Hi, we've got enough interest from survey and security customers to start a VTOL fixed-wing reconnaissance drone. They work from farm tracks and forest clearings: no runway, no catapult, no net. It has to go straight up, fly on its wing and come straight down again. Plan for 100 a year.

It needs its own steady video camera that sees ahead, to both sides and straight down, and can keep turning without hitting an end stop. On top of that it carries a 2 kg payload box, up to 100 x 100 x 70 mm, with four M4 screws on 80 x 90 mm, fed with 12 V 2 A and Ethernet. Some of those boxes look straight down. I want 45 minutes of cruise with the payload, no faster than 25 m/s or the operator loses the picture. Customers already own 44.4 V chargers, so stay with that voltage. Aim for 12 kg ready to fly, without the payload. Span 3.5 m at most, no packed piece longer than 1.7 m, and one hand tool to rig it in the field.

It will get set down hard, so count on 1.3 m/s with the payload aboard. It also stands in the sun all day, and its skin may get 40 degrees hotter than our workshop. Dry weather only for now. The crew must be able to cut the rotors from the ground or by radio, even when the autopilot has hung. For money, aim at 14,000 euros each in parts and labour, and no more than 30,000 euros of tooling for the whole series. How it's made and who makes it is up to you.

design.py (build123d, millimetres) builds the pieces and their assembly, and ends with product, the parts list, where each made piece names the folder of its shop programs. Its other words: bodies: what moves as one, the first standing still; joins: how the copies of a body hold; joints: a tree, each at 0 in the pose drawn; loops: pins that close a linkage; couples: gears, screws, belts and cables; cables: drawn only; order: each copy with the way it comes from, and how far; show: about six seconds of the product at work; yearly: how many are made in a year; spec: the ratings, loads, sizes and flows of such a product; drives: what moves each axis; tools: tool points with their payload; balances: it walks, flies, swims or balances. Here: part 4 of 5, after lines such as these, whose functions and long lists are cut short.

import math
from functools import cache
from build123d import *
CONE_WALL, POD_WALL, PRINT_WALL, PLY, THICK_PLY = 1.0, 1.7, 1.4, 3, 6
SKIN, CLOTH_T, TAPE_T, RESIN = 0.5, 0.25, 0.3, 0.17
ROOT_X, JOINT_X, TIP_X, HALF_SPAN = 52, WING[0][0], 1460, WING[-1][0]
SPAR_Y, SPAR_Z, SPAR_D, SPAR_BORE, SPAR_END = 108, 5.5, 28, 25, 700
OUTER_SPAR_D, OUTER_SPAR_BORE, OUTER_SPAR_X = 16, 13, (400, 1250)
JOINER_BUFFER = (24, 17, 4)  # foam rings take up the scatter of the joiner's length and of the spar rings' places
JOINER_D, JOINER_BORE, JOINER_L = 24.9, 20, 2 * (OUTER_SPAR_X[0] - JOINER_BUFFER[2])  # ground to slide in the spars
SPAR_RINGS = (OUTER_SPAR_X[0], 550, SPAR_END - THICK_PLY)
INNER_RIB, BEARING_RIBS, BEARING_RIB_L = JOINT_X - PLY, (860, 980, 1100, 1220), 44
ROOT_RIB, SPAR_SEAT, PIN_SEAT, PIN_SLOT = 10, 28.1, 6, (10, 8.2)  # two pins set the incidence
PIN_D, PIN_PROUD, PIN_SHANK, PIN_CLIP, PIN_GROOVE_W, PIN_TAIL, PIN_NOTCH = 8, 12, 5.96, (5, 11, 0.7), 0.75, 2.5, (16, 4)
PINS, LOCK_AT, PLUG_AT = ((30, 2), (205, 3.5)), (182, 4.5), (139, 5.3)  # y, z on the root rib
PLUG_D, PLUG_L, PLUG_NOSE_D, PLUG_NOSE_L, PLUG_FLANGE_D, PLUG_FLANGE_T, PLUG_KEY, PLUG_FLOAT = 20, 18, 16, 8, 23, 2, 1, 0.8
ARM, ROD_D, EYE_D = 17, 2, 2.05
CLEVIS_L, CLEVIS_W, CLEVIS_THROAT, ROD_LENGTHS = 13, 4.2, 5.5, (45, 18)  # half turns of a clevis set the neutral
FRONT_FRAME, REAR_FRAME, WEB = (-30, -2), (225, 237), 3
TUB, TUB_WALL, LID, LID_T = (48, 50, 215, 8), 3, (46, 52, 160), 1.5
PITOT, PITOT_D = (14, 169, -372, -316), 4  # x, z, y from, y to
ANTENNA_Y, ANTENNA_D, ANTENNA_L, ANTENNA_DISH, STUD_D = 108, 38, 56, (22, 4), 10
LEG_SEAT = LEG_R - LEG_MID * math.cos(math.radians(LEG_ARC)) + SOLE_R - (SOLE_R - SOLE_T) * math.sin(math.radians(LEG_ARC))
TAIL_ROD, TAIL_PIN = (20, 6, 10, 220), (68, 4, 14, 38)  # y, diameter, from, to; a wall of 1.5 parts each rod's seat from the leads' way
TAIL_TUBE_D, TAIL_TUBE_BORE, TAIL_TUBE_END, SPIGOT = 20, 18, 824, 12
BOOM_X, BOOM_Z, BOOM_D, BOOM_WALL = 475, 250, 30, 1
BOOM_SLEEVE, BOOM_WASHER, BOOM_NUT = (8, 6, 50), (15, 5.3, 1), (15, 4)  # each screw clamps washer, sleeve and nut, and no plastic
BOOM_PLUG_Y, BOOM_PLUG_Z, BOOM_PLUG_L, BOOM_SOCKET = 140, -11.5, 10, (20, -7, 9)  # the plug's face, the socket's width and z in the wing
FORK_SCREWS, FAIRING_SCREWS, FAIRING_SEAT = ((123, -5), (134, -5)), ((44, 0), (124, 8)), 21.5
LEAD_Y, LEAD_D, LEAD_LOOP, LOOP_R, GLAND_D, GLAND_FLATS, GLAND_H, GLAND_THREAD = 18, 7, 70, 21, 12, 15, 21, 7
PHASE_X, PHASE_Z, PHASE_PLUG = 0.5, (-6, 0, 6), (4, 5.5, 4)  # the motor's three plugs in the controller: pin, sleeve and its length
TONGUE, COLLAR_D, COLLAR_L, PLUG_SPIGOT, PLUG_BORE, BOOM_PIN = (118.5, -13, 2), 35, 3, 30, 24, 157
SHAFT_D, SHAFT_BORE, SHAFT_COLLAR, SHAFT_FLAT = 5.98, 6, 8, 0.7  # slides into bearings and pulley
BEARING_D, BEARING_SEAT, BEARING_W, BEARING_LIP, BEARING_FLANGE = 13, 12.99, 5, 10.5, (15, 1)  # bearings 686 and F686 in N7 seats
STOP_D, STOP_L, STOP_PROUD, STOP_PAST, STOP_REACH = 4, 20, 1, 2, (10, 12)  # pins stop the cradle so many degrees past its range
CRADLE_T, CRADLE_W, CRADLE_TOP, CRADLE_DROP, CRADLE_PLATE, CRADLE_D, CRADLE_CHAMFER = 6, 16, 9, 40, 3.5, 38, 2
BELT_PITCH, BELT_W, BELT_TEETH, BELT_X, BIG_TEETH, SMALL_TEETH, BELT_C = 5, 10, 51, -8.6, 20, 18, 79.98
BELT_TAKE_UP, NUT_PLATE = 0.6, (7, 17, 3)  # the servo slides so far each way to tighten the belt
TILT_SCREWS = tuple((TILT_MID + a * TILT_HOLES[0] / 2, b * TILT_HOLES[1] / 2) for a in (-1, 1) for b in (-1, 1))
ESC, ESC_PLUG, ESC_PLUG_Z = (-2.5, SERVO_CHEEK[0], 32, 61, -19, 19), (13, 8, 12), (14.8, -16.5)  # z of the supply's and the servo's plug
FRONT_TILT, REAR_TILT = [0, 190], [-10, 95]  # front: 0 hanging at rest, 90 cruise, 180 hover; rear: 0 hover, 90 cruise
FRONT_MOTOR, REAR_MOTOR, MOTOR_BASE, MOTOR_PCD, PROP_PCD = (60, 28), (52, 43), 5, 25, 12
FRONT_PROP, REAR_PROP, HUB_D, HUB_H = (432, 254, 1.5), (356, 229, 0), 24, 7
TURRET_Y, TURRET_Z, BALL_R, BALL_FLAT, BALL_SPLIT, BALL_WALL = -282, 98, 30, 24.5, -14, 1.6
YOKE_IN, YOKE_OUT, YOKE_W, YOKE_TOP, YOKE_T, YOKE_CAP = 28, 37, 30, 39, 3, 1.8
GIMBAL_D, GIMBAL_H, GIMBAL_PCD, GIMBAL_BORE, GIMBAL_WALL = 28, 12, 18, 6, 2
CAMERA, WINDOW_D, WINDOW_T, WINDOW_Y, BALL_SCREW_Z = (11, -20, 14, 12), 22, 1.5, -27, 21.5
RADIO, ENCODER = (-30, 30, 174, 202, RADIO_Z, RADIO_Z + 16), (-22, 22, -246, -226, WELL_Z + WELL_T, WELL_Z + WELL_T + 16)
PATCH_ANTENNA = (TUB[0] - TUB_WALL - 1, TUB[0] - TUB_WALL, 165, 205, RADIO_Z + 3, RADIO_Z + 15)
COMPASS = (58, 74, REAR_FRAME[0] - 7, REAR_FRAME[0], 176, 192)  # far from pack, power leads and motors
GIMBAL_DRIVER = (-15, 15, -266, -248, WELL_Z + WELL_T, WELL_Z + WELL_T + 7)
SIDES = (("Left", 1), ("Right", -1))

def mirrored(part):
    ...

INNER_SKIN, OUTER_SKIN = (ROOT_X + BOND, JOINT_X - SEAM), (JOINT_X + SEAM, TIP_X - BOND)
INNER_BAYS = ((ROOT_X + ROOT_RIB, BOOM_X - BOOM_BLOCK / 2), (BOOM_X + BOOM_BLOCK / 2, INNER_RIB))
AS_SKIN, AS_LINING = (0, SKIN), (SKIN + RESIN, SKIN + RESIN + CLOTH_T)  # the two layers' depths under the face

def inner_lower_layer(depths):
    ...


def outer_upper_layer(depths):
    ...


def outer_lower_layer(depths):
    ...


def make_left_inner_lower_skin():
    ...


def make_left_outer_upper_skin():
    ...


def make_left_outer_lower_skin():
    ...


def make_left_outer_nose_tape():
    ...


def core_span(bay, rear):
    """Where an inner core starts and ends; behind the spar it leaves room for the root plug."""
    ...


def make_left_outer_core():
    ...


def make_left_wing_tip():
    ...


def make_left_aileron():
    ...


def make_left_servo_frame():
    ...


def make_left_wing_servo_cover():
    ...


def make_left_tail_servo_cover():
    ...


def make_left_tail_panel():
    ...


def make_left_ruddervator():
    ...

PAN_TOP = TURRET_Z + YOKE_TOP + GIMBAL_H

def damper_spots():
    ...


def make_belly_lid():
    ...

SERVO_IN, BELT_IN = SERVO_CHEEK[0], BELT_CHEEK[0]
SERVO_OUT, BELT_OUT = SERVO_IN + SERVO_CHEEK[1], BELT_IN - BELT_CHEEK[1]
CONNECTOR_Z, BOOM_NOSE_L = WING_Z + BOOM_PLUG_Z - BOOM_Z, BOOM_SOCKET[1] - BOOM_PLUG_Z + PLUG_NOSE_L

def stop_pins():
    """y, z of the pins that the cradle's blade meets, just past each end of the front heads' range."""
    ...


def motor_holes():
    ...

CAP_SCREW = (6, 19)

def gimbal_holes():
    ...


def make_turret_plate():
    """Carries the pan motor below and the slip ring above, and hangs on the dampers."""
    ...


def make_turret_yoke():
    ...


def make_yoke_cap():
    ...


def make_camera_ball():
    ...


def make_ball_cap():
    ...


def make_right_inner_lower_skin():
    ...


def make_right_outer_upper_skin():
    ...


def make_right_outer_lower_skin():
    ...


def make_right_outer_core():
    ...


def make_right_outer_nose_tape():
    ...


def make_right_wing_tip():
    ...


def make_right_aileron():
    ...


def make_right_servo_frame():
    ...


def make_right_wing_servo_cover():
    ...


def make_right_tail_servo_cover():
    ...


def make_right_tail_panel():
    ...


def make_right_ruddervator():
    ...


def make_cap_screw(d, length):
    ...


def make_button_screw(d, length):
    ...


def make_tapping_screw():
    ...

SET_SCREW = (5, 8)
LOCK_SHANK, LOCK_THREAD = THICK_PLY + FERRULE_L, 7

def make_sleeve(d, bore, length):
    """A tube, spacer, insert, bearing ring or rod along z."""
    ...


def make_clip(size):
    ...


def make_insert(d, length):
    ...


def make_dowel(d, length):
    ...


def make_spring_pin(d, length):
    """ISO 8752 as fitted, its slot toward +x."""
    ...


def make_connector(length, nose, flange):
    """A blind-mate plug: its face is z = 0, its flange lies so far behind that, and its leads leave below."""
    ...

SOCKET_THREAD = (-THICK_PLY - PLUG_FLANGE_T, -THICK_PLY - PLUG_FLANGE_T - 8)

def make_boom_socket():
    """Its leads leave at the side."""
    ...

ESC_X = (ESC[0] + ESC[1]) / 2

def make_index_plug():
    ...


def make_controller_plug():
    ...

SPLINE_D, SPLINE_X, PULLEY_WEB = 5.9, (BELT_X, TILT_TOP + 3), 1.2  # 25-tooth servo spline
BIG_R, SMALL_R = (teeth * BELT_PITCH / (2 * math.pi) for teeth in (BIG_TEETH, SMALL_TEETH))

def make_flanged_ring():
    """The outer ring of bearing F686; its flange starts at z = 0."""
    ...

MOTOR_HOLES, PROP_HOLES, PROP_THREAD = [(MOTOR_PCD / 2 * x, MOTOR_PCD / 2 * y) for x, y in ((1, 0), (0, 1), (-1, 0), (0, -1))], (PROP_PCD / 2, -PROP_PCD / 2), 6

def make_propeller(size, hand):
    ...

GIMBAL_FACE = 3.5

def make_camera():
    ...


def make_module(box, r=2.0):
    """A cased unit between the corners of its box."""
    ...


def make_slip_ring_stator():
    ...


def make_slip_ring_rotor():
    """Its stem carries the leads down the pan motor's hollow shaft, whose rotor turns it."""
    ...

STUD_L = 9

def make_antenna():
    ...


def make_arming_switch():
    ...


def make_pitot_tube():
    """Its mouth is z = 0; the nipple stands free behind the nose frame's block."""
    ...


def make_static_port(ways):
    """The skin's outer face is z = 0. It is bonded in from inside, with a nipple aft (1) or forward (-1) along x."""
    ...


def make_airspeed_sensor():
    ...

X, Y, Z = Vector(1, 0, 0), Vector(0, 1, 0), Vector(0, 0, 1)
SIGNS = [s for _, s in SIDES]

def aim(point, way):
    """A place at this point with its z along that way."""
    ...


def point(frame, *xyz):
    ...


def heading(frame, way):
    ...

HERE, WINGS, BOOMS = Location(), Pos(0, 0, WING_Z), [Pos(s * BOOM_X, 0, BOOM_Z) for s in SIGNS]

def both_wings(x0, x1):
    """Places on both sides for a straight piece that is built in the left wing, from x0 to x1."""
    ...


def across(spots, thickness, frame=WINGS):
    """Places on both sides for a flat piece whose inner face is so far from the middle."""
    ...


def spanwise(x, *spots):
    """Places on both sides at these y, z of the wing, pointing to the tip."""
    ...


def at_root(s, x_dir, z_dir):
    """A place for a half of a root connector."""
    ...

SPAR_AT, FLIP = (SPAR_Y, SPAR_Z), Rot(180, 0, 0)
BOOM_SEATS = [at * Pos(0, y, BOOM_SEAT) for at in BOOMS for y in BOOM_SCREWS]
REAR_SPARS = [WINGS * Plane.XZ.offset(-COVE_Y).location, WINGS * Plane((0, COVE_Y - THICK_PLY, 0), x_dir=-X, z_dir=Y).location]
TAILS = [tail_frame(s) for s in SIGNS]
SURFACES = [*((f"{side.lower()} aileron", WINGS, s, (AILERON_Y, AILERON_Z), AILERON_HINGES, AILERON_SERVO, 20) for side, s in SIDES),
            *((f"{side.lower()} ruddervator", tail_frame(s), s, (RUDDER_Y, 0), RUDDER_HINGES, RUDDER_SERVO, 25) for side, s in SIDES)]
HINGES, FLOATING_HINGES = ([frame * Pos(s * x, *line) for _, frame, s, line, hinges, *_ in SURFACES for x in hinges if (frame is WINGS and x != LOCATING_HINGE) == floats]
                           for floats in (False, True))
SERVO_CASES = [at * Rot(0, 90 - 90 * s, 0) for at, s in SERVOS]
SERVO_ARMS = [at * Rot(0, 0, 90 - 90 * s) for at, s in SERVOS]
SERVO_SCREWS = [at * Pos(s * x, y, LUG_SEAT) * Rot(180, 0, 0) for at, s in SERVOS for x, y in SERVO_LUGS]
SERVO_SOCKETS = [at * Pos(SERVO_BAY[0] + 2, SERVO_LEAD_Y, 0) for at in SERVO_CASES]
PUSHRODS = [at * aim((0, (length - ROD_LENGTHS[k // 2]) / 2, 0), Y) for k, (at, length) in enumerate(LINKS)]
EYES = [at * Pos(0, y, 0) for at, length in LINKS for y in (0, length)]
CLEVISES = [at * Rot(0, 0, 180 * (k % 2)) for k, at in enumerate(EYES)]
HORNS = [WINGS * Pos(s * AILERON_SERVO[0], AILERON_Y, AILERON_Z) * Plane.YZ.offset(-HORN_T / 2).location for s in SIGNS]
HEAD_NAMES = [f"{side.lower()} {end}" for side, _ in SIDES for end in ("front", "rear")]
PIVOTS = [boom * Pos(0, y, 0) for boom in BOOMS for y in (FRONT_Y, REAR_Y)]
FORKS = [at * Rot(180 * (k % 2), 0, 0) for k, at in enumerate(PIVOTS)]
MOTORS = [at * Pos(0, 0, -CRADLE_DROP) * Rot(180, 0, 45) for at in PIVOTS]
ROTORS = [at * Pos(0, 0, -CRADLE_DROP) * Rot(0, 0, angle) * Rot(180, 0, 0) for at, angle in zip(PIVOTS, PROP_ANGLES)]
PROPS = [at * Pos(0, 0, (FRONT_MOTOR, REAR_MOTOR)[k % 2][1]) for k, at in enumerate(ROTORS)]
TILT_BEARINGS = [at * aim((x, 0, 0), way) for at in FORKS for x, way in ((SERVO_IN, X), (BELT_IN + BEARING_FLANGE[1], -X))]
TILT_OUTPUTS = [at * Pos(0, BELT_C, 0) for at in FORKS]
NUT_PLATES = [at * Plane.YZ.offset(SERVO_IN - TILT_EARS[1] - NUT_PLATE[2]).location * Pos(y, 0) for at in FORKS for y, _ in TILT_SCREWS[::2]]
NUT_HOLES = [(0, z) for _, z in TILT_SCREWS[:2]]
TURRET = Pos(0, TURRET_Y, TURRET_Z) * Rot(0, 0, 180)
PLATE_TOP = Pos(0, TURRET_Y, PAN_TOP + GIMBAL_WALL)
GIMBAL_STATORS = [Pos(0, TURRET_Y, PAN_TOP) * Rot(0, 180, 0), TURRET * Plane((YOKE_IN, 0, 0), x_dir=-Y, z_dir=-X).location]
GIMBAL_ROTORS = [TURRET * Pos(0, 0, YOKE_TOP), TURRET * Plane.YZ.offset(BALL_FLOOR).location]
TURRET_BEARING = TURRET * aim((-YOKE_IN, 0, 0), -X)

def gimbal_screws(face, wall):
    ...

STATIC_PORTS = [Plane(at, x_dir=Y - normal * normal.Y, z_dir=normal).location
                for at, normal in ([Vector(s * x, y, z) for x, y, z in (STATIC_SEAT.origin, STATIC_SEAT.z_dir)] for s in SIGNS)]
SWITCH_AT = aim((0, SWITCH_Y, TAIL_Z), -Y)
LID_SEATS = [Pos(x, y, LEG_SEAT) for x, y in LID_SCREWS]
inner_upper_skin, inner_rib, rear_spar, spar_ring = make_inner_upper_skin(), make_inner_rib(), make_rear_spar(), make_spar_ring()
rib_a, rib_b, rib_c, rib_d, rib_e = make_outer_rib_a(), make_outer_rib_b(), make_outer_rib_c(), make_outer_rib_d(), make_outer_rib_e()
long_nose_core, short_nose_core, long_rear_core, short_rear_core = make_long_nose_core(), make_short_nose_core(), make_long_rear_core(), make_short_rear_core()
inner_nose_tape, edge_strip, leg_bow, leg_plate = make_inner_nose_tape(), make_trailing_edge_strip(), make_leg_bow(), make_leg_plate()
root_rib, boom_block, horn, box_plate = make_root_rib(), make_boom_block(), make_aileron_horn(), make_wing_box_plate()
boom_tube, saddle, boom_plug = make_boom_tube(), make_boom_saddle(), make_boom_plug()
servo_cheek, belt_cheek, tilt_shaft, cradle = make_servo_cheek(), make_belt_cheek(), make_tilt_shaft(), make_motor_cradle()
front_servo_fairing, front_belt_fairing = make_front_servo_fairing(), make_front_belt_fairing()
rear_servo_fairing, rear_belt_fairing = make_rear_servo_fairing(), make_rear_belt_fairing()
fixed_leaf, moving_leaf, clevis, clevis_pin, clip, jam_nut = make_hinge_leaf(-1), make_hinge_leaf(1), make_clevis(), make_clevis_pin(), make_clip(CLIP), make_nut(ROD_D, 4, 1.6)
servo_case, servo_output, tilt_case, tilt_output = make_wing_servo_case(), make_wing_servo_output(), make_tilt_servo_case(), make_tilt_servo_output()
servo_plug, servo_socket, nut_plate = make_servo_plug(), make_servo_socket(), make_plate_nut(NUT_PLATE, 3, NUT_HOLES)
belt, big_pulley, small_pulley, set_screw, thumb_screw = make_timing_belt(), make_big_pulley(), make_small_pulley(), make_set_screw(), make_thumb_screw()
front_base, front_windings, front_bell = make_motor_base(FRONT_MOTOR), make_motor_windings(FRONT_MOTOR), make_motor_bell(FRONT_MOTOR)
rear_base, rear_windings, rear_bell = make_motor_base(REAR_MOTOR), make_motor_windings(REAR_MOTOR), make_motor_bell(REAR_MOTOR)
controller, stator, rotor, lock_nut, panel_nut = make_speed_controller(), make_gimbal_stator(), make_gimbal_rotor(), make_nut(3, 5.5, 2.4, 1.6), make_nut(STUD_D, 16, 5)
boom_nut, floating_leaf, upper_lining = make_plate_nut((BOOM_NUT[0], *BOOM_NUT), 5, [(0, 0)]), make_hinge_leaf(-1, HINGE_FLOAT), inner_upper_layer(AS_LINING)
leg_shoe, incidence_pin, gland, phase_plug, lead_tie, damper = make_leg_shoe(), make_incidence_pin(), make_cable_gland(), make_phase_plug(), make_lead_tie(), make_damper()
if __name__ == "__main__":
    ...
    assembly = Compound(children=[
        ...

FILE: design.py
        Pos(0, 0, LEG_SEAT - LID_T) * make_belly_lid(),  # Belly lid-1
        *[at * FLIP * make_insert(3, 5) for at in LID_SEATS],  # Lid insert
        *[at * Pos(0, 0, -LID_T) * FLIP * make_cap_screw(3, 6) for at in LID_SEATS],  # Lid screw
        HERE * make_module(RADIO),  # Data radio-1
        HERE * make_module(PATCH_ANTENNA, 0.3),  # Patch antenna-1
        HERE * make_airspeed_sensor(),  # Airspeed sensor-1
        HERE * make_module(COMPASS),  # Compass-1
        aim((PITOT[0], PITOT[2], PITOT[1]), Y) * make_pitot_tube(),  # Pitot tube-1
        STATIC_PORTS[0] * make_static_port((1, -1)),  # Static port-1
        STATIC_PORTS[1] * make_static_port((1,)),  # Static end port-1
        Pos(0, ANTENNA_Y, LEG_SEAT - LID_T) * make_antenna(),  # Antenna-1
        SWITCH_AT * make_arming_switch(),  # Arming switch-1
        Pos(0, ANTENNA_Y, LEG_SEAT) * panel_nut,  # Panel nut-1

        # Wings
        *[at * inner_upper_skin for at in both_wings(*INNER_SKIN)],  # Inner upper skin
        WINGS * make_left_inner_lower_skin(),  # Left inner lower skin-1
        WINGS * make_right_inner_lower_skin(),  # Right inner lower skin-1
        WINGS * make_left_outer_upper_skin(),  # Left outer upper skin-1
        WINGS * make_right_outer_upper_skin(),  # Right outer upper skin-1
        WINGS * make_left_outer_lower_skin(),  # Left outer lower skin-1
        WINGS * make_right_outer_lower_skin(),  # Right outer lower skin-1
        *[at * upper_lining for at in both_wings(*INNER_SKIN)],  # Inner upper lining
        WINGS * inner_lower_layer(AS_LINING),  # Left inner lower lining-1
        WINGS * mirrored(inner_lower_layer(AS_LINING)),  # Right inner lower lining-1
        WINGS * outer_upper_layer(AS_LINING),  # Left outer upper lining-1
        WINGS * mirrored(outer_upper_layer(AS_LINING)),  # Right outer upper lining-1
        WINGS * outer_lower_layer(AS_LINING),  # Left outer lower lining-1
        WINGS * mirrored(outer_lower_layer(AS_LINING)),  # Right outer lower lining-1
        *[at * long_nose_core for at in both_wings(*core_span(0, False))],  # Long nose core
        *[at * short_nose_core for at in both_wings(*core_span(1, False))],  # Short nose core
        *[at * long_rear_core for at in both_wings(*core_span(0, True))],  # Long rear core
        *[at * short_rear_core for at in both_wings(*core_span(1, True))],  # Short rear core
        WINGS * make_left_outer_core(),  # Left outer core-1
        WINGS * make_right_outer_core(),  # Right outer core-1
        *[at * inner_nose_tape for at in both_wings(INNER_BAYS[0][0], INNER_RIB)],  # Inner nose tape
        WINGS * make_left_outer_nose_tape(),  # Left outer nose tape-1
        WINGS * make_right_outer_nose_tape(),  # Right outer nose tape-1
        *[at * edge_strip for at in both_wings(*INNER_SKIN)],  # Trailing edge strip
        WINGS * make_left_wing_tip(),  # Left wing tip-1
        WINGS * make_right_wing_tip(),  # Right wing tip-1
        *[at * make_sleeve(SPAR_D, SPAR_BORE, SPAR_END - ROOT_X) for at in spanwise(ROOT_X, SPAR_AT)],  # Spar tube
        *[at * make_sleeve(OUTER_SPAR_D, OUTER_SPAR_BORE, OUTER_SPAR_X[1] - OUTER_SPAR_X[0]) for at in spanwise(OUTER_SPAR_X[0], SPAR_AT)],  # Outer spar tube
        *[at * Pos(*SPAR_AT) * spar_ring for at in across(SPAR_RINGS, THICK_PLY)],  # Spar ring
        *[at * make_sleeve(*JOINER_BUFFER) for at in spanwise(JOINER_L / 2, SPAR_AT)],  # Joiner buffer
        *[at * rear_spar for at in REAR_SPARS],  # Rear spar
        *[at * root_rib for at in across([ROOT_X], ROOT_RIB)],  # Root rib
        *[at * inner_rib for at in across([INNER_RIB], PLY)],  # Inner rib
        *[at * rib_a for at in across([JOINT_X], PLY)],  # Outer rib A
        *[at * rib_b for at in across(BEARING_RIBS[0:1], THICK_PLY)],  # Outer rib B
        *[at * rib_c for at in across(BEARING_RIBS[1:2], THICK_PLY)],  # Outer rib C
        *[at * rib_d for at in across(BEARING_RIBS[2:3], THICK_PLY)],  # Outer rib D
        *[at * rib_e for at in across(BEARING_RIBS[3:4], THICK_PLY)],  # Outer rib E
        *[at * incidence_pin for at in spanwise(ROOT_X, *PINS)],  # Incidence pin
        *[WINGS * Plane((s * (ROOT_X + ROOT_RIB), y, z), x_dir=-Z, z_dir=s * X).location * make_clip(PIN_CLIP) for s in SIGNS for y, z in PINS],  # Pin clip
        *[at * FLIP * make_insert(5, 8) for at in spanwise(ROOT_X, LOCK_AT)],  # Wing lock insert
        *[at_root(s, Y, -s * X) * make_connector(PLUG_L, PLUG_NOSE_L, ROOT_RIB) for s in SIGNS],  # Root plug
        *[WINGS * Pos(s * BOOM_X, 0, 0) * boom_block for s in SIGNS],  # Boom block
        *[at * Pos(0, 0, BOOM_SLEEVE[2]) * boom_nut for at in BOOM_SEATS],  # Boom insert
        *[WINGS * Pos(s * BOOM_X, BOOM_PLUG_Y, BOOM_SOCKET[1]) * Rot(0, 0, 90) * make_boom_socket() for s in SIGNS],  # Boom socket

        # Tail and control surfaces
        TAILS[0] * make_left_tail_panel(),  # Left tail panel-1
        TAILS[1] * make_right_tail_panel(),  # Right tail panel-1
        *[at * aim((s * TAIL_ROD[2], TAIL_ROD[0], 0), s * X) * make_sleeve(TAIL_ROD[1], 0, TAIL_ROD[3] - TAIL_ROD[2]) for at, s in zip(TAILS, SIGNS)],  # Tail rod
        *[at * aim((s * TAIL_PIN[2], TAIL_PIN[0], 0), s * X) * make_sleeve(TAIL_PIN[1], 0, TAIL_PIN[3] - TAIL_PIN[2]) for at, s in zip(TAILS, SIGNS)],  # Tail pin
        WINGS * make_left_aileron(),  # Left aileron-1
        WINGS * make_right_aileron(),  # Right aileron-1
        TAILS[0] * make_left_ruddervator(),  # Left ruddervator-1
        TAILS[1] * make_right_ruddervator(),  # Right ruddervator-1
        *[at * horn for at in HORNS],  # Aileron horn
        *[at * fixed_leaf for at in HINGES],  # Hinge fork
        *[at * moving_leaf for at in HINGES],  # Hinge tongue
        *[at * floating_leaf for at in FLOATING_HINGES],  # Floating hinge fork
        *[at * moving_leaf for at in FLOATING_HINGES],  # Floating hinge tongue
        WINGS * make_left_servo_frame(),  # Left servo frame-1
        WINGS * make_right_servo_frame(),  # Right servo frame-1
        WINGS * make_left_wing_servo_cover(),  # Left wing servo cover-1
        WINGS * make_right_wing_servo_cover(),  # Right wing servo cover-1
        TAILS[0] * make_left_tail_servo_cover(),  # Left tail servo cover-1
        TAILS[1] * make_right_tail_servo_cover(),  # Right tail servo cover-1
        *[at * servo_case for at in SERVO_CASES],  # Wing servo case
        *[at * servo_output for at in SERVO_ARMS],  # Wing servo arm
        *[at * make_tapping_screw() for at in SERVO_SCREWS],  # Servo cover screw
        *[at * servo_socket for at in SERVO_SOCKETS],  # Wing servo socket
        *[at * servo_plug for at in SERVO_SOCKETS],  # Wing servo plug
        *[at * FLIP * make_sleeve(ROD_D, 0, -ROD_LENGTHS[0]) for at in PUSHRODS[:2]],  # Aileron pushrod
        *[at * FLIP * make_sleeve(ROD_D, 0, -ROD_LENGTHS[1]) for at in PUSHRODS[2:]],  # Tail pushrod
        *[at * clevis for at in CLEVISES],  # Clevis
        *[at * aim((0, CLEVIS_L, 0), Y) * jam_nut for at in CLEVISES],  # Clevis nut
        *[at * clevis_pin for at in EYES],  # Clevis pin
        *[at * Plane((-CLEVIS_W / 2, 0, 0), x_dir=Z, z_dir=-X).location * clip for at in EYES],  # Pushrod retainer

        # Booms and tilt heads
        *[at * boom_tube for at in BOOMS],  # Boom tube
        *[at * saddle for at in BOOMS],  # Boom saddle
        *[at * make_sleeve(*BOOM_SLEEVE) for at in BOOM_SEATS],  # Boom sleeve
        *[at * Pos(0, 0, -BOOM_WASHER[2]) * make_sleeve(*BOOM_WASHER) for at in BOOM_SEATS],  # Boom washer
        *[at * Pos(0, 0, -BOOM_WASHER[2]) * FLIP * make_button_screw(5, 60) for at in BOOM_SEATS],  # Boom screw
        *[at * Pos(0, BOOM_PLUG_Y, CONNECTOR_Z) * Rot(0, 0, 90) * make_connector(BOOM_PLUG_L, BOOM_NOSE_L, 0) for at in BOOMS],  # Boom connector
        *[at * Plane((0, 0, 0), x_dir=-X, z_dir=Y).location * boom_plug for at in FORKS],  # Boom plug
        *[at * aim((-BOOM_D / 2, BOOM_PIN, 0), X) * make_spring_pin(3, BOOM_D) for at in FORKS],  # Boom pin
        *[at * Plane.YZ.offset(SERVO_IN).location * servo_cheek for at in FORKS],  # Servo cheek
        *[at * Plane.YZ.offset(BELT_IN).location * belt_cheek for at in FORKS],  # Belt cheek
        *[at * aim((BELT_OUT, y, z), -X) * make_button_screw(4, 40) for at in FORKS for y, z in FORK_SCREWS],  # Fork screw
        *[at * aim((SERVO_OUT + STOP_PROUD, y, z), -X) * make_dowel(STOP_D, STOP_L) for at in FORKS for y, z in stop_pins()],  # Stop pin
        *[at * make_sleeve(BEARING_D, 8.3, BEARING_W) for at in TILT_BEARINGS[::2]],  # Tilt bearing outer ring
        *[at * make_sleeve(8.2, 6, BEARING_W) for at in TILT_BEARINGS[::2]],  # Tilt bearing inner ring
        *[at * make_flanged_ring() for at in TILT_BEARINGS[1::2]],  # Belt bearing outer ring
        *[at * make_sleeve(8.2, 6, BEARING_W) for at in TILT_BEARINGS[1::2]],  # Belt bearing inner ring
        *[at * tilt_shaft for at in PIVOTS],  # Tilt shaft
        *[at * cradle for at in PIVOTS],  # Motor cradle
        *[at * aim((0, -CRADLE_W / 2, 0), Y) * make_spring_pin(2, CRADLE_W) for at in PIVOTS],  # Cradle pin
        *[at * big_pulley for at in PIVOTS],  # Big pulley
        *[at * Pos(BELT_X, 0, SHAFT_D / 2 - SHAFT_FLAT + SET_SCREW[1]) * set_screw for at in PIVOTS],  # Pulley set screw
        *[at * belt for at in FORKS],  # Timing belt
        *[at * tilt_case for at in FORKS],  # Tilt servo case
        *[at * tilt_output for at in TILT_OUTPUTS],  # Tilt servo output
        *[at * small_pulley for at in TILT_OUTPUTS],  # Small pulley
        *[at * aim((BELT_X - PULLEY_WEB, 0, 0), -X) * make_button_screw(3, 6) for at in TILT_OUTPUTS],  # Pulley screw
        *[at * nut_plate for at in NUT_PLATES],  # Servo nut plate
        *[at * aim((SERVO_OUT, y, z), X) * make_cap_screw(3, 12) for at in FORKS for y, z in TILT_SCREWS],  # Tilt servo screw
        *[at * controller for at in FORKS],  # Speed controller
        *[at * make_controller_plug() for at in FORKS],  # Controller plug
        *[at * Pos(ESC_X, ESC[3], ESC_PLUG_Z[1]) * Rot(0, 0, 90) * servo_plug for at in FORKS],  # Tilt servo plug
        *[at * aim((PHASE_X, ESC[2], z), -Y) * phase_plug for at in FORKS for z in PHASE_Z],  # Phase plug
        *[at * make_index_plug() for at in FORKS[::2]],  # Index plug
        *[at * aim((SERVO_OUT, LEAD_Y, 0), X) * gland for at in FORKS],  # Cable gland
        *[at * lead_tie for at in PIVOTS],  # Lead tie
        *[at * front_servo_fairing for at in FORKS[::2]],  # Front servo fairing
        *[at * front_belt_fairing for at in FORKS[::2]],  # Front belt fairing
        *[at * rear_servo_fairing for at in FORKS[1::2]],  # Rear servo fairing
        *[at * rear_belt_fairing for at in FORKS[1::2]],  # Rear belt fairing
        *[at * aim((s * FAIRING_SEAT, y, z), s * X) * make_button_screw(3, 10) for at in FORKS for s in SIGNS for y, z in FAIRING_SCREWS],  # Fairing screw
        *[at * front_base for at in MOTORS[::2]],  # Front motor base
        *[at * front_windings for at in MOTORS[::2]],  # Front motor windings

        *[at * front_bell for at in ROTORS[::2]],  # Front motor bell
        *[at * rear_base for at in MOTORS[1::2]],  # Rear motor base
        *[at * rear_windings for at in MOTORS[1::2]],  # Rear motor windings
        *[at * rear_bell for at in ROTORS[1::2]],  # Rear motor bell
        *[at * Pos(x, y, CRADLE_PLATE - CRADLE_DROP) * make_button_screw(3, 8) for at in PIVOTS for x, y in motor_holes()],  # Motor screw
        PROPS[0] * make_propeller(FRONT_PROP, 1),  # Left front propeller-1
        PROPS[1] * make_propeller(REAR_PROP, -1),  # Left rear propeller-1
        PROPS[2] * make_propeller(FRONT_PROP, -1),  # Right front propeller-1
        PROPS[3] * make_propeller(REAR_PROP, 1),  # Right rear propeller-1
        *[at * Pos(x, 0, HUB_H) * make_cap_screw(3, 12) for at in PROPS for x in PROP_HOLES],  # Propeller screw

        # Camera turret
        Pos(0, TURRET_Y, PAN_TOP) * make_turret_plate(),  # Turret plate-1
        *[PLATE_TOP * Pos(u, v, 0) * damper for u, v in damper_spots()],  # Turret damper
        PLATE_TOP * make_slip_ring_stator(),  # Slip ring stator-1
        PLATE_TOP * make_slip_ring_rotor(),  # Slip ring rotor-1
        TURRET * make_turret_yoke(),  # Turret yoke-1
        TURRET * make_yoke_cap(),  # Yoke cap-1
        TURRET * aim((YOKE_OUT + YOKE_CAP, *CAP_SCREW), X) * make_tapping_screw(),  # Yoke cap screw-1
        TURRET * make_camera_ball(),  # Camera ball-1
        TURRET * make_ball_cap(),  # Ball cap-1
        *[TURRET * aim((BALL_SPLIT - 2, 0, s * BALL_SCREW_Z), -X) * make_tapping_screw() for s in SIGNS],  # Ball cap screw
        TURRET * make_camera(),  # Camera-1
        TURRET * aim((0, WINDOW_Y, 0), Y) * make_sleeve(WINDOW_D, 0, WINDOW_T),  # Camera window-1
        *[at * stator for at in GIMBAL_STATORS],  # Gimbal motor stator
        *[at * rotor for at in GIMBAL_ROTORS],  # Gimbal motor rotor
        *[at * make_cap_screw(2, 5) for face in (*GIMBAL_STATORS, GIMBAL_ROTORS[1]) for at in gimbal_screws(face, GIMBAL_WALL)],  # Gimbal screw
        *[at * make_cap_screw(2, 6) for at in gimbal_screws(GIMBAL_ROTORS[0], YOKE_T)],  # Yoke screw
        TURRET_BEARING * make_sleeve(9, 5.7, 4),  # Turret bearing outer ring-1
        TURRET_BEARING * make_sleeve(5.6, 4, 4),  # Turret bearing inner ring-1
        TURRET_BEARING * Pos(0, 0, -10) * make_dowel(4, 14),  # Turret pin-1
        HERE * make_module(GIMBAL_DRIVER),  # Gimbal driver-1
        HERE * make_module(ENCODER),  # Video encoder-1
    ])


# ================================================================ the product
GREY, LIGHT_GREY = "#8e9694 paint", "#b9bcb9 paint"
SIDED = [side for side, _ in SIDES]


def made(material, finish, *names):
    return {name: {"folder": name.lower().replace(" ", "_"), "material": material, "finish": finish} for name in names}


def pairs(*names):
    return [f"{side} {name}" for name in names for side in SIDED]


def standard(size, *names):
    return {name: {"bought": size} for name in names}


def unit(name, material, finish, grams, **more):
    return {"bought": name, "material": material, "finish": finish, "grams": grams, **more}


def thread(d, pitch, start, end, male=False):
    return {"male": male, "d": d, "pitch": pitch, "from": list(start), "to": list(end)}


def carbon(d, bore, length, ground=False):
    name = f"carbon-fibre tube {d} x {bore} x {length}" if bore else f"carbon-fibre rod {d} x {length}"
    return unit(name + ", ground to h9" * ground, "carbon fibre", "black plastic", round(math.pi / 4 * (d * d - bore * bore) * length * 0.00155, 1))


def glass_tape(width, length):
    return unit(f"woven glass tape {width} wide, cut to {length}, wetted with epoxy", "glass fibre", "#cfd8c8 plastic", round(width * length * TAPE_T * 0.0017, 1))


def carbon_cloth(width, length, area):
    return unit(f"carbon cloth 200 g/m2, cut at 45 degrees to {width} x {length}, wetted with epoxy", "carbon fibre", "black plastic", round(area * CLOTH_T * 0.00145, 1))


def outrunner(end, name, size, grams, bell):
    return {f"{end} motor base": unit(name, "aluminium 7075", "black anodised", grams[0], threads=[thread(3, 0.5, (x, y, 0), (x, y, MOTOR_BASE)) for x, y in MOTOR_HOLES]),
            f"{end} motor windings": unit(name, "copper on silicon steel", "copper", grams[1]),
            f"{end} motor bell": unit(name, "aluminium and steel", bell, grams[2],
                                      threads=[thread(3, 0.5, (x, 0, size[1]), (x, 0, size[1] - PROP_THREAD)) for x in PROP_HOLES])}


TILT_SERVO = "low-profile brushless servo 7.4 V 2.5 N m, 270 degrees, steel gears, magnetic encoder, 25-tooth spline"
WING_SERVO = "wing servo 30 x 30 x 10, 7.4 V 0.9 N m, metal gears, with arm"
GIMBAL_MOTOR = "hollow-shaft brushless gimbal motor 28 x 12, 12 V, with magnetic encoder"
GIMBAL_THREADS = [thread(2, 0.4, (u, v, 0), (u, v, GIMBAL_FACE)) for u, v in gimbal_holes()]
CONNECTOR = "blind-mate hybrid connector 20 mm, 2 x 80 A, 120 A peak, and 8 x 3 A, keyed, floating"
CONTROLLER = ("brushless speed controller, 12 cells, 60 A, its draw limited to 42 A, with propeller parking on a Hall index, a 7.4 V 8 A servo supply, "
              "three keyed plugs and three 4 mm phase plugs for 60 A")
SERVO_CONNECTOR, FLANGED_BEARING = "three-pole servo connector 3 A, keyed, socket and latching plug", "flanged ball bearing F686, 6 x 13 x 5, sealed"
PAYLOAD_CONNECTOR, MAIN_CONNECTOR = "blind-mate payload connector, 12 V 2 A and Ethernet, floating", "anti-spark battery connector 150 A, 300 A peak"
CAPSULE = "capsule slip ring 12.4 mm, 12 V, 18 ways of 2 A and one for video, with drive stem"
STRIPS = {"nose": ["Nose keel strip"], "pod": [f"{end} {seam} strip" for end in ("Front", "Rear") for seam in ("keel", "back")],
          "cone": [f"{end} {seam} strip" for end in ("Cone", "Tail") for seam in ("keel", "back")]}
ROOT_THREAD = ((0, 0, SOCKET_THREAD[0] - 1.5), (0, 0, SOCKET_THREAD[1]))
PIECES = {
    **made("ASA", GREY, "Inner upper skin", "Nose hatch", *pairs("inner lower skin", "outer upper skin", "outer lower skin", "nose shell", "pod shell", "cone shell")),
    **made("PA12", GREY, "Nose frame", "Tail block", "Belly tray", "Rear hatch", "Boom saddle", "Front servo fairing", "Front belt fairing", "Rear servo fairing",
           "Rear belt fairing", "Leg shoe", *pairs("wing tip", "tail panel", "ruddervator", "wing servo cover", "tail servo cover")),
    **made("PA12", "#55595a plastic", "Front frame", "Rear frame", "Tail ring", "Root rib", "Boom block", "Hatch frame", "Pack chock", "Turret plate",
           *pairs("coaming", "servo frame"), *(name for names in STRIPS.values() for name in names)),
    **made("PA12", LIGHT_GREY, "Turret yoke", "Yoke cap", "Camera ball", "Ball cap"),
    **made("plywood", "plywood", "Inner rib", *(f"Outer rib {c}" for c in "ABCDE"), "Rear spar", "Spar ring", "Wing box plate", "Keel", "Battery floor", "Avionics deck"),
    **made("foam", "#d8dde0 plastic", "Long nose core", "Short nose core", "Long rear core", "Short rear core", *pairs("outer core")),
    **made("cedar", "cedar", "Trailing edge strip"),
    **made("cedar", GREY, *pairs("aileron")),
    **made("aluminium 7075-T6", GREY, "Leg bow"),
    **made("aluminium 6061-T6", GREY, "Boom tube"),
    **made("aluminium 5052-H32", GREY, "Belly lid"),
    **made("aluminium 5052-H32", "aluminium", "Payload tray"),
    **made("aluminium 6061-T6", "black anodised", "Boom plug", "Servo cheek", "Belt cheek", "Motor cradle", "Aileron horn", "Leg plate"),
    **made("stainless steel 303", "stainless steel", "Tilt shaft", "Incidence pin"),
    **made("FR4", "green plastic", "Power board"),
    **standard("ISO7380 M3x6", "Pulley screw"), **standard("ISO4762 M3x6", "Lid screw"), **standard("ISO7380 M3x8", "Motor screw"), **standard("ISO7380 M3x10", "Fairing screw"),
    **standard("ISO7380 M4x10", "Hatch screw"), **standard("ISO7380 M4x16", "Chock screw"), **standard("ISO7380 M4x20", "Leg screw"),
    **standard("ISO7380 M4x40", "Fork screw"), **standard("ISO7380 M5x60", "Boom screw"),
    **standard("ISO4762 M2x5", "Gimbal screw"), **standard("ISO4762 M2x6", "Yoke screw"), **standard("ISO4762 M3x8", "Deck screw"),
    **standard("ISO4762 M3x12", "Propeller screw", "Tilt servo screw"), **standard("ISO7380 M3x16", "Board screw"), **standard("ISO4026 M5x8", "Pulley set screw"),
    **standard("TAPPING 2.2x9.5", "Receiver screw", "Servo cover screw", "Yoke cap screw", "Ball cap screw"),
    **standard("ISO10511 M3", "Board nut"), **standard("ISO4032 M2", "Clevis nut"), **standard("ISO4035 M10x0.75", "Panel nut"),
    **standard("INSERT M3x5", "Deck insert", "Lid insert"), **standard("INSERT M4x6", "Hatch insert", "Chock insert"), **standard("INSERT M5x8", "Wing lock insert"),
    **standard("STANDOFF M4x6", "Payload standoff"), **standard("DIN6799 1.5", "Pushrod retainer"), **standard("DIN6799 5", "Pin clip"),
    **standard(f"ROD M2x{ROD_LENGTHS[0]}", "Aileron pushrod"), **standard(f"ROD M2x{ROD_LENGTHS[1]}", "Tail pushrod"),
    **standard("ISO2338 4x14", "Turret pin"),
    "Stop pin": unit("hardened dowel pin 4 m6 x 20, steel, ISO 8734", "hardened steel", "steel", 2),
    "Boom pin": unit("slotted spring pin ISO 8752 3 x 30, heavy duty, 6.32 kN", "spring steel", "oiled spring steel", 1, flexible=True),
    "Cradle pin": unit("slotted spring pin ISO 8752 2 x 16, heavy duty, 2.82 kN", "spring steel", "oiled spring steel", 0.24, flexible=True),
    **standard("BEARING 686", "Tilt bearing outer ring", "Tilt bearing inner ring"), **standard("BEARING 684", "Turret bearing outer ring", "Turret bearing inner ring"),
    **{name: unit(FLANGED_BEARING, "bearing steel", "steel", grams) for name, grams in (("Belt bearing outer ring", 2.1), ("Belt bearing inner ring", 0.9))},
    "Wing lock screw": unit("captive knurled thumb screw M5 x 22, with nylon patch, head 20 x 12.5", "stainless steel 303", "stainless steel", 19,
                            threads=[thread(5, 0.8, (0, 0, -LOCK_SHANK), (0, 0, -LOCK_SHANK - LOCK_THREAD), True)]),
    "Lock ferrule": unit("retaining ferrule for a captive M5 screw, spigot 8", "aluminium 6061", "aluminium", 2.6),
    "Board spacer": unit("aluminium round spacer M3 x 5, plain, outside 6", "aluminium 6061", "aluminium", 0.3),
    "Boom sleeve": unit("stainless round spacer 8 x 6 x 50, plain", "stainless steel 304", "stainless steel", 8.7),
    "Boom washer": unit("large or penny washer ISO7093 M5, 15 x 1, zinc steel", "steel", "zinc steel", 1.21),
    "Boom insert": unit("square plate nut M5, 15 x 15 x 4", "steel", "zinc steel", 6.5, threads=[thread(5, 0.8, (0, 0, 0), (0, 0, BOOM_NUT[1]))]),
    "Servo nut plate": unit("servo nut plate 2 x M3, holes 10 apart, 17 x 7 x 3", "steel", "zinc steel", 2.4,
                            threads=[thread(3, 0.5, (*spot, NUT_PLATE[2]), (*spot, 0)) for spot in NUT_HOLES]),
    "Clevis": unit("steel clevis M2 for a 2 mm pin", "steel", "zinc steel", 0.9, threads=[thread(ROD_D, 0.4, (0, CLEVIS_L, 0), (0, CLEVIS_THROAT, 0))]),
    "Clevis pin": unit("headed clevis pin 2 x 5.5, grooved for a clip DIN 6799 1.5", "stainless steel 303", "stainless steel", 0.18),
    "Inner nose tape": glass_tape(36, 545), **{name: glass_tape(34, 850) for name in pairs("outer nose tape")},
    **{name: carbon_cloth(280, 558, 156000) for name in ("Inner upper lining", *pairs("inner lower lining"))},
    **{name: carbon_cloth(220, 850, 152000) for name in pairs("outer upper lining", "outer lower lining")},
    "Centre sleeve": carbon(SPAR_D, SPAR_BORE, 2 * ROOT_X), "Wing joiner": carbon(JOINER_D, JOINER_BORE, JOINER_L, True),
    "Joiner buffer": unit("self-adhesive foam ring 24 x 17 x 4", "foam", "black foam", 0.1),
    "Spar tube": carbon(SPAR_D, SPAR_BORE, SPAR_END - ROOT_X), "Outer spar tube": carbon(OUTER_SPAR_D, OUTER_SPAR_BORE, OUTER_SPAR_X[1] - OUTER_SPAR_X[0]),
    "Tail tube": carbon(TAIL_TUBE_D, TAIL_TUBE_BORE, TAIL_TUBE_END - REAR_FRAME[0]),
    "Tail rod": carbon(TAIL_ROD[1], 0, TAIL_ROD[3] - TAIL_ROD[2]), "Tail pin": carbon(TAIL_PIN[1], 0, TAIL_PIN[3] - TAIL_PIN[2]),
    "Root socket": unit(f"{CONNECTOR}, flanged socket with thread M20 x 1", "nylon", "black plastic", 12, threads=[thread(PLUG_D, 1, *ROOT_THREAD, True)]),
    "Harness plug": unit(f"{CONNECTOR}, angled cable plug with coupling nut", "nylon", "black plastic", 14, threads=[thread(PLUG_D, 1, *ROOT_THREAD)]),
    "Root plug": unit(f"{CONNECTOR}, flanged plug", "nylon", "black plastic", 12), "Boom connector": unit(f"{CONNECTOR}, short flanged plug", "nylon", "black plastic", 11),
    "Boom socket": unit(f"{CONNECTOR}, socket with side entry", "nylon", "black plastic", 12),
    "Cable gland": unit("sealed nylon gland M12 x 1.5 for leads to 7 mm, without locknut", "nylon", "black plastic", 3.4, threads=[thread(GLAND_D, 1.5, (0, 0, 0), (0, 0, -GLAND_THREAD), True)]),
    "Lead tie": unit("cable tie 2.5 x 100, weatherproof", "nylon", "black plastic", 0.2, flexible=True),
    "Wing servo socket": unit(SERVO_CONNECTOR, "nylon", "black plastic", 0.7), "Wing servo plug": unit(SERVO_CONNECTOR, "nylon", "black plastic", 0.4),
    **{name: unit("pinned nylon hinge point 3 x 24", "nylon", "grey plastic", 0.15) for name in ("Hinge fork", "Hinge tongue")},
    **{name: unit("pinned nylon hinge point 3 x 24, with 0.8 of end float", "nylon", "grey plastic", 0.15) for name in ("Floating hinge fork", "Floating hinge tongue")},
    "Wing servo case": unit(WING_SERVO, "aluminium", "black anodised", 24), "Wing servo arm": unit(WING_SERVO, "aluminium", "black anodised", 2),
    "Tilt servo case": unit(TILT_SERVO, "aluminium", "black anodised", 50),
    "Tilt servo output": unit(TILT_SERVO, "steel", "steel", 1.4, threads=[thread(3, 0.5, (SPLINE_X[0], 0, 0), (SPLINE_X[0] + 6.5, 0, 0))]),
    "Big pulley": unit("timing pulley T5, 20 teeth, zero-backlash tooth gap, 10 mm belt, bore 6", "aluminium", "aluminium", 18,
                       threads=[thread(SET_SCREW[0], 0.8, (BELT_X, 0, SHAFT_BORE / 2), (BELT_X, 0, BIG_R - 3))]),
    "Small pulley": unit("timing pulley T5, 18 teeth, zero-backlash tooth gap, 10 mm belt, flanged, for a 25-tooth servo spline", "aluminium", "aluminium", 14),
    "Timing belt": unit("timing belt T5, 10 wide, endless, 255 long, 51 teeth, steel cords, 200 N working pull", "rubber", "black rubber", 6.1, flexible=True),
    "Speed controller": unit(CONTROLLER, "aluminium", "black anodised", 42), "Controller plug": unit(CONTROLLER, "nylon", "black plastic", 3),
    "Tilt servo plug": unit(CONTROLLER, "nylon", "black plastic", 0.4), "Phase plug": unit(CONTROLLER, "brass", "black plastic", 1.2),
    "Index plug": unit(CONTROLLER, "nylon", "black plastic", 0.2),
    **outrunner("Front", "brushless outrunner motor 5212, 220 KV, 44 V 1500 W, shaft 4, with Hall index sensor", FRONT_MOTOR, (32, 120, 98), "black anodised"),
    **outrunner("Rear", "brushless outrunner motor 4525, 280 KV, 44 V 1500 W, shaft 4", REAR_MOTOR, (30, 175, 110), "grey anodised"),
    **{f"{side} {end} propeller": unit(f"carbon propeller {size}, two blades, {hand}-hand", "carbon fibre", "black plastic", grams)
       for side, end, size, hand, grams in (("Left", "front", "17 x 10", "right", 30), ("Right", "front", "17 x 10", "left", 30),
                                            ("Left", "rear", "14 x 9", "left", 26), ("Right", "rear", "14 x 9", "right", 26))},
    "Battery": unit("lithium-polymer pack, 12 cells, 44.4 V 16 Ah 15 C, with 250 A fuse, protection board and thermistor", "lithium-polymer cells", "#202428 plastic", 3900),
    "Battery strap": unit("rubberised hook-and-loop battery strap 25 x 500", "webbing", "black fabric", 10, flexible=True),
    "Pack pad": unit("self-adhesive foam pad 100 x 22 x 3", "foam", "black foam", 1), "Chock pad": unit("self-adhesive foam pad 60 x 24 x 4", "foam", "black foam", 0.9),
    "Hatch seal": unit("self-adhesive EPDM foam seal 4 x 3, cut to 310", "foam", "black foam", 0.6),
    "Main socket": unit(f"{MAIN_CONNECTOR}, socket", "nylon", "yellow plastic", 13), "Main plug": unit(f"{MAIN_CONNECTOR}, plug", "nylon", "yellow plastic", 13),
    "Power module": unit("voltage and current sensor module, 60 V 200 A", "plastic", "black plastic", 20),
    "Drive switch": unit("solid-state power switch module 60 V 150 A, with short-circuit trip at 200 A, soft start and two enable inputs", "aluminium", "black anodised", 30),
    "Payload socket": unit(f"{PAYLOAD_CONNECTOR}, socket", "plastic", "black plastic", 5), "Payload plug": unit(f"{PAYLOAD_CONNECTOR}, plug", "plastic", "black plastic", 5),
    "Payload regulator": unit("step-down regulator module, 60 V to 12 V 5 A", "aluminium", "blue anodised", 20),
    "Autopilot regulator": unit("twin step-down regulator module, 60 V to 5 V 3 A", "aluminium", "blue anodised", 18),
    "Servo regulator": unit("step-down regulator module, 60 V to 7.4 V 8 A", "aluminium", "blue anodised", 20),
    "Autopilot": unit("autopilot 5 V 3 W, three inertial units, barometer, 14 outputs", "aluminium", "#3a3d40 plastic", 75),
    "Autopilot pad": unit("self-adhesive damping foam pad 40 x 64 x 4", "foam", "black foam", 2),
    "Command receiver": unit("command receiver 5 V 868 MHz", "plastic", "black plastic", 10),
    "Satellite receiver": unit("satellite receiver 5 V", "plastic", "black plastic", 30),
    "Compass": unit("three-axis compass module 5 V", "plastic", "black plastic", 4),
    "Data radio": unit("data and video radio 12 V 6 W, 2.4 GHz, with two antenna ports, a serial and two Ethernet ports", "aluminium", "black anodised", 60),
    "Antenna": unit("stud-mount antenna 2.4 GHz, 38 x 56", "plastic", "#b9bcb9 plastic", 45, threads=[thread(STUD_D, 0.75, (0, 0, 0), (0, 0, STUD_L), True)]),
    "Patch antenna": unit("self-adhesive patch antenna 2.4 GHz, 40 x 12", "plastic", "black plastic", 1.5),
    "Arming switch": unit("sealed latching push-button arming switch 60 V 0.5 A, 10 mm barrel", "plastic", "black plastic", 6),
    "Airspeed sensor": unit("differential-pressure airspeed sensor 5 V, with two hose nipples", "plastic", "black plastic", 6),
    "Pitot tube": unit("total-pressure pitot tube 4 x 56, with hose nipple", "stainless steel 304", "stainless steel", 4),
    "Static port": unit("flush static port 6 mm, flanged inside, with two hose nipples", "aluminium", GREY, 0.7),
    "Static end port": unit("flush static port 6 mm, flanged inside, with one hose nipple", "aluminium", GREY, 0.7),
    "Turret damper": unit("hollow silicone gimbal damper ball 11 x 8, 30 Shore A, 1 N/mm", "silicone", "black rubber", 0.6),
    "Slip ring stator": unit(CAPSULE, "plastic", "black plastic", 4), "Slip ring rotor": unit(CAPSULE, "plastic", "black plastic", 1),
    "Gimbal motor stator": unit(GIMBAL_MOTOR, "aluminium and copper", "black anodised", 16, threads=GIMBAL_THREADS),
    "Gimbal motor rotor": unit(GIMBAL_MOTOR, "aluminium and steel", "black anodised", 12, threads=GIMBAL_THREADS),
    "Gimbal driver": unit("two-axis gimbal driver module 12 V 2 A", "plastic", "black plastic", 8),
    "Video encoder": unit("video encoder and recorder module 12 V 3 W, H.265, coaxial input, Ethernet output", "aluminium", "black anodised", 20),
    "Camera": unit("zoom camera module 12 V 3 W, with inertial sensor and coaxial video output", "aluminium", "black plastic", 35),
    "Camera window": unit("coated glass window 22 x 1.5", "glass", "clear", 1.4),
}


def nth(name, k=0, each=1):
    """The copies of a piece in the k-th set of so many."""
    return [f"{name}-{k * each + i + 1}" for i in range(each)]


def one(name, k=0):
    return f"{name}-{k + 1}"


def join(how, these, those):
    these, those = ([v] if isinstance(v, str) else v for v in (these, those))
    return [[a, b, how] for a in these for b in those]


def put(copies, way=None, travel=0, frame=HERE, **more):
    step = {"put": [copies] if isinstance(copies, str) else copies, **more}
    return step if way is None else {**step, "from": heading(frame, way), "travel": travel}


def group(name, *steps):
    return {"group": name, "steps": list(steps)}


def hinge(name, on, frame, spot, axis, **more):
    return {"name": name, "type": "hinge", "on": on, "moves": name, "at": point(frame, *spot), "axis": heading(frame, axis), **more}


BODIES, JOINS, JOINTS, LOOPS, COUPLES, DRIVES = {"frame": ["Front frame-1"]}, [], [], [], [], []


def control_surface(k):
    """Lists a surface's bodies and joints, and gives the steps that fit it."""
    name, frame, s, (y, z), hinges, (x, servo_y), travel = SURFACES[k]
    side, wing = SIDED[k % 2], k < 2
    forks, tongues = ([one(f"Hinge {leaf}", k), *nth(f"Floating hinge {leaf}", k, len(hinges) - 1)] if wing else nth(f"Hinge {leaf}", k - 1, len(hinges)) for leaf in ("fork", "tongue"))
    surface, horn, pushrod = one(name.capitalize()), nth("Aileron horn", k) * wing, one("Aileron pushrod" if wing else "Tail pushrod", k % 2)
    case, arm, socket, plug = (one(f"Wing servo {part}", k) for part in ("case", "arm", "socket", "plug"))
    clevises, nuts, pins, clips = (nth(piece, k, 2) for piece in ("Clevis", "Clevis nut", "Clevis pin", "Pushrod retainer"))
    BODIES.update({name: [surface, *tongues, *horn], f"{name} arm": [arm], f"{name} pushrod": [pushrod, *clevises, *nuts, *pins, *clips]})
    JOINTS.extend([hinge(name, "frame", frame, (s * x, y, z), X, range=[-travel, travel]), hinge(f"{name} arm", "frame", frame, (s * x, servo_y, z), X),
                   hinge(f"{name} pushrod", f"{name} arm", frame, (s * x, servo_y, z - ARM), X)])
    LOOPS.append({"between": [f"{name} pushrod", name], "at": point(frame, s * x, y, z - ARM), "axis": heading(frame, X)})
    DRIVES.append({"joint": name, "by": [case, arm], "rated": 0.3, "peak": 0.9, "speed": 400, "brake": False})
    JOINS.extend(join("glue", forks, one("Rear spar", k) if wing else one(f"{side} tail panel")) + join("glue", tongues + horn, surface)
                 + join("glue", socket, one(f"{side} {'servo frame' if wing else 'tail panel'}")) + [[clip, pin, "snap"] for clip, pin in zip(clips, pins)])
    return [*(put(list(leaves), Y, 20, frame) for leaves in zip(forks, tongues)), put(surface, Y, 20, frame), *(put(copy, -Z, 15, frame) for copy in horn),
            put([socket, plug], path=[heading(frame, 14 * s * X), heading(frame, -25 * Z)]), put([case, arm], -Z, 25, frame),
            group(f"{name} link", put(pushrod), *(put(part[end], way, 15, frame) for part in (nuts, clevises) for end, way in enumerate((-Y, Y)))),
            put(f"@{name} link", -Z, 15, frame), put(pins, X, 8, frame), put(clips, -Z, 5, frame),
            put(one(f"{side} {'wing' if wing else 'tail'} servo cover"), -Z, 25, frame), put(nth("Servo cover screw", k, 2), -Z, 20, frame)]


ROTOR_DRIVES = {"Front": {"rated": 1.15, "peak": 1.7, "speed": 42000}, "Rear": {"rated": 0.95, "peak": 1.4, "speed": 57600}}


def tilt_head(k):
    """Lists a head's bodies and joints, and gives the steps that build it."""
    name, end, fork = HEAD_NAMES[k], ("Front", "Rear")[k % 2], FORKS[k]
    base, windings, bell = (one(f"{end} motor {part}", k // 2) for part in ("base", "windings", "bell"))
    shaft, cradle, pin, big, grub, belt, case, output, small, pulley_screw, servo_cheek, belt_cheek, controller, gland, plug, tie = (one(piece, k) for piece in (
        "Tilt shaft", "Motor cradle", "Cradle pin", "Big pulley", "Pulley set screw", "Timing belt", "Tilt servo case", "Tilt servo output", "Small pulley",
        "Pulley screw", "Servo cheek", "Belt cheek", "Speed controller", "Cable gland", "Boom plug", "Lead tie"))
    outer, inner = ([one(f"{kind} bearing {ring} ring", k) for kind in ("Tilt", "Belt")] for ring in ("outer", "inner"))
    BODIES.update({f"{name} tilt": [cradle, shaft, pin, big, grub, tie, *inner, base, windings, *nth("Motor screw", k, 4)],
                   f"{name} rotor": [bell, one(f"{name.capitalize()} propeller"), *nth("Propeller screw", k, 2)], f"{name} servo": [output, small, pulley_screw]})
    JOINTS.extend([hinge(f"{name} tilt", "frame", fork, (0, 0, 0), X if k % 2 else -X, range=REAR_TILT if k % 2 else FRONT_TILT),
                   hinge(f"{name} servo", "frame", fork, (BELT_X, BELT_C, 0), X if k % 2 else -X), hinge(f"{name} rotor", f"{name} tilt", MOTORS[k], (0, 0, 0), Z)])
    COUPLES.append({"follows": f"{name} servo", "drive": f"{name} tilt", "between": [small, big], "belt": belt})
    DRIVES.extend([{"joint": f"{name} tilt", "by": [case, output], "rated": 0.9, "peak": 2.5, "speed": 300, "brake": False},
                   {"joint": f"{name} rotor", "by": [windings, bell], **ROTOR_DRIVES[end], "brake": False}])
    JOINS.extend(join("press", [outer[0], *nth("Stop pin", k, 2)], servo_cheek) + join("press", outer[1], belt_cheek) + join("glue", inner, shaft)
                 + join("press", shaft, cradle) + join("press", pin, [cradle, shaft]) + join("tie", tie, cradle) + join("glue", controller, servo_cheek)
                 + join("glue", plug, one("Boom tube", k // 2)) + join("press", one("Boom pin", k), plug))
    return group(f"{name} head",
                 put(servo_cheek), put([outer[0], inner[0]], -X, 10), put(nth("Stop pin", k, 2), X, 25), put(gland, X, 15), put([case, output], -X, 20),
                 put(nth("Servo nut plate", k, 2), -X, 15), put(nth("Tilt servo screw", k, 4), X, 15),
                 put([controller, one("Controller plug", k), one("Tilt servo plug", k), *nth("Phase plug", k, 3), *nth("Index plug", k // 2) * (end == "Front")], -X, 30),
                 put(small, -X, 15), put(pulley_screw, -X, 12),
                 group(f"{name} motor", put(cradle), put(shaft, X, 30), put(pin, Y, 20), put([base, windings, bell], -Z, 10), put(nth("Motor screw", k, 4), Z, 12),
                       put(tie, in_place="tied"), put(big, -X, 20), put(grub, Z, 15)),
                 put(f"@{name} motor", -X, 50), put(plug, -X, 35),
                 put(belt, in_place="wound"),  # endless: it is slipped over both pulleys with the servo slid towards the tilt shaft
                 group(f"{name} cheek", put(belt_cheek), put([outer[1], inner[1]], X, 10)), put(f"@{name} cheek", -X, 15), put(nth("Fork screw", k, 2), -X, 45))


def boom(k):
    name, tube, saddle, connector, sleeves = f"{SIDED[k].lower()} boom", one("Boom tube", k), one("Boom saddle", k), one("Boom connector", k), nth("Boom sleeve", k, 2)
    # The sleeves and the connector line the saddle up on the tube; the loom's plugs are drawn through the boom plugs before these are bonded.
    # A motor's cores pass its fairing half and its gland bare; then they get their plugs, and are plugged in before that half is seated
    steps = [put(tube), put(saddle, Y, 480), put(sleeves, Z, 55), put(connector, Z, 40)]
    for i, end in enumerate(("Front", "Rear"), 2 * k):
        steps += [tilt_head(i), put(f"@{HEAD_NAMES[i]} head", -Y, 40, FORKS[i]), put(one("Boom pin", i), X, 35)]
        for j, (s, half) in enumerate(zip(SIGNS, ("servo", "belt"))):
            steps += [put(one(f"{end} {half} fairing", k), s * X, 35), put(nth("Fairing screw", 2 * i + j, 2), s * X, 15)]
    JOINS.extend(join("glue", [saddle, *sleeves], tube) + join("glue", connector, saddle))
    return group(name, *steps)


def wing(k):
    """The wing is closed in the skins' own forming tools, which set its incidence and twist."""
    (side, s), name = SIDES[k], f"{SIDED[k].lower()} wing"
    spar, outer_spar, rear_spar, root, block, inner_rib, rib_a, root_plug, lock, socket, inner_tape, strip, buffer = (one(piece, k) for piece in (
        "Spar tube", "Outer spar tube", "Rear spar", "Root rib", "Boom block", "Inner rib", "Outer rib A", "Root plug", "Wing lock insert", "Boom socket",
        "Inner nose tape", "Trailing edge strip", "Joiner buffer"))
    rings, ribs, pins, nuts = nth("Spar ring", k, 3), [one(f"Outer rib {c}", k) for c in "BCDE"], nth("Incidence pin", k, 2), nth("Boom insert", k, 2)
    layers = lambda layer: [one(f"{side} inner lower {layer}"), one(f"Inner upper {layer}", k), *(one(f"{side} outer {face} {layer}") for face in ("lower", "upper"))]
    skins, linings, clips = layers("skin"), layers("lining"), nth("Pin clip", k, 2)
    cores = [one(f"{length} {place} core", k) for place in ("nose", "rear") for length in ("Long", "Short")]
    tip, frame, outer_core, outer_tape = (one(f"{side} {piece}") for piece in ("wing tip", "servo frame", "outer core", "outer nose tape"))
    JOINS.extend(join("glue", [root, *rings], spar) + join("glue", rings, outer_spar) + join("glue", inner_rib, rib_a) + join("glue", [rear_spar, outer_core], rib_a)
                 + join("glue", cores, block) + join("glue", [*cores[:2], block], inner_tape) + join("glue", outer_core, outer_tape)
                 + [[lining, skin, "glue"] for lining, skin in zip(linings, skins)] + join("glue", *skins[:2]) + join("glue", *skins[2:])
                 + join("glue", [root, block, inner_rib, *cores, inner_tape, strip], linings[:2])
                 + join("glue", [rib_a, *ribs, rear_spar, tip, outer_core, outer_tape], linings[2:]) + join("glue", frame, linings[2])
                 + join("glue", [*pins, root_plug], root) + [[clip, pin, "snap"] for clip, pin in zip(clips, pins)] + join("press", lock, root)
                 + join("glue", [socket, *nuts], block) + join("glue", buffer, rings[0]))

    def lined(i):
        """The cloth is laid wet into the skin, in its tool, and cured there before the skin goes on."""
        way, shell = (-Z, Z)[i % 2], f"{name} shell {i + 1}"
        return group(shell, put(skins[i]), put(linings[i], -way, 30)), put(f"@{shell}", way, 30)

    return group(name,
                 put(outer_spar), put(rings, -s * X, 310), put(buffer, -s * X, 10), put(spar, -s * X, 660), put(inner_rib, -s * X, 570),
                 group(f"{name} block", put(block), put([socket, *nuts], -s * X, 30)), put(f"@{name} block", -s * X, 450),
                 group(f"{name} root", put(root), put([*pins, lock], -s * X, 30), put(clips, Z, 10), put(root_plug, s * X, 25)), put(f"@{name} root", -s * X, 25),
                 put([rib_a, *ribs], s * X, 650), put(rear_spar, Y, 20), put([*cores, outer_core], Z, 40), put([inner_tape, outer_tape], -Y, 20),
                 *lined(0), *lined(2), put([tip, strip, frame], Z, 40), *lined(1), *lined(3), *control_surface(k),
                 boom(k), put(f"@{side.lower()} boom", -Z, 60), put(nth("Boom washer", k, 2), -Z, 10), put(nth("Boom screw", k, 2), -Z, 65))


def tail(k):
    (side, s), rods = SIDES[k], [one("Tail rod", k), one("Tail pin", k)]
    fin = one(f"{side} tail panel")
    JOINS.extend(join("glue", rods, ["Tail block-1", fin]) + join("glue", fin, "Tail block-1"))
    return [put(rods, s * X, 40, TAILS[k]), group(f"{side.lower()} tail", put(fin), *control_surface(2 + k)), put(f"@{side.lower()} tail", s * X, 200, TAILS[k])]
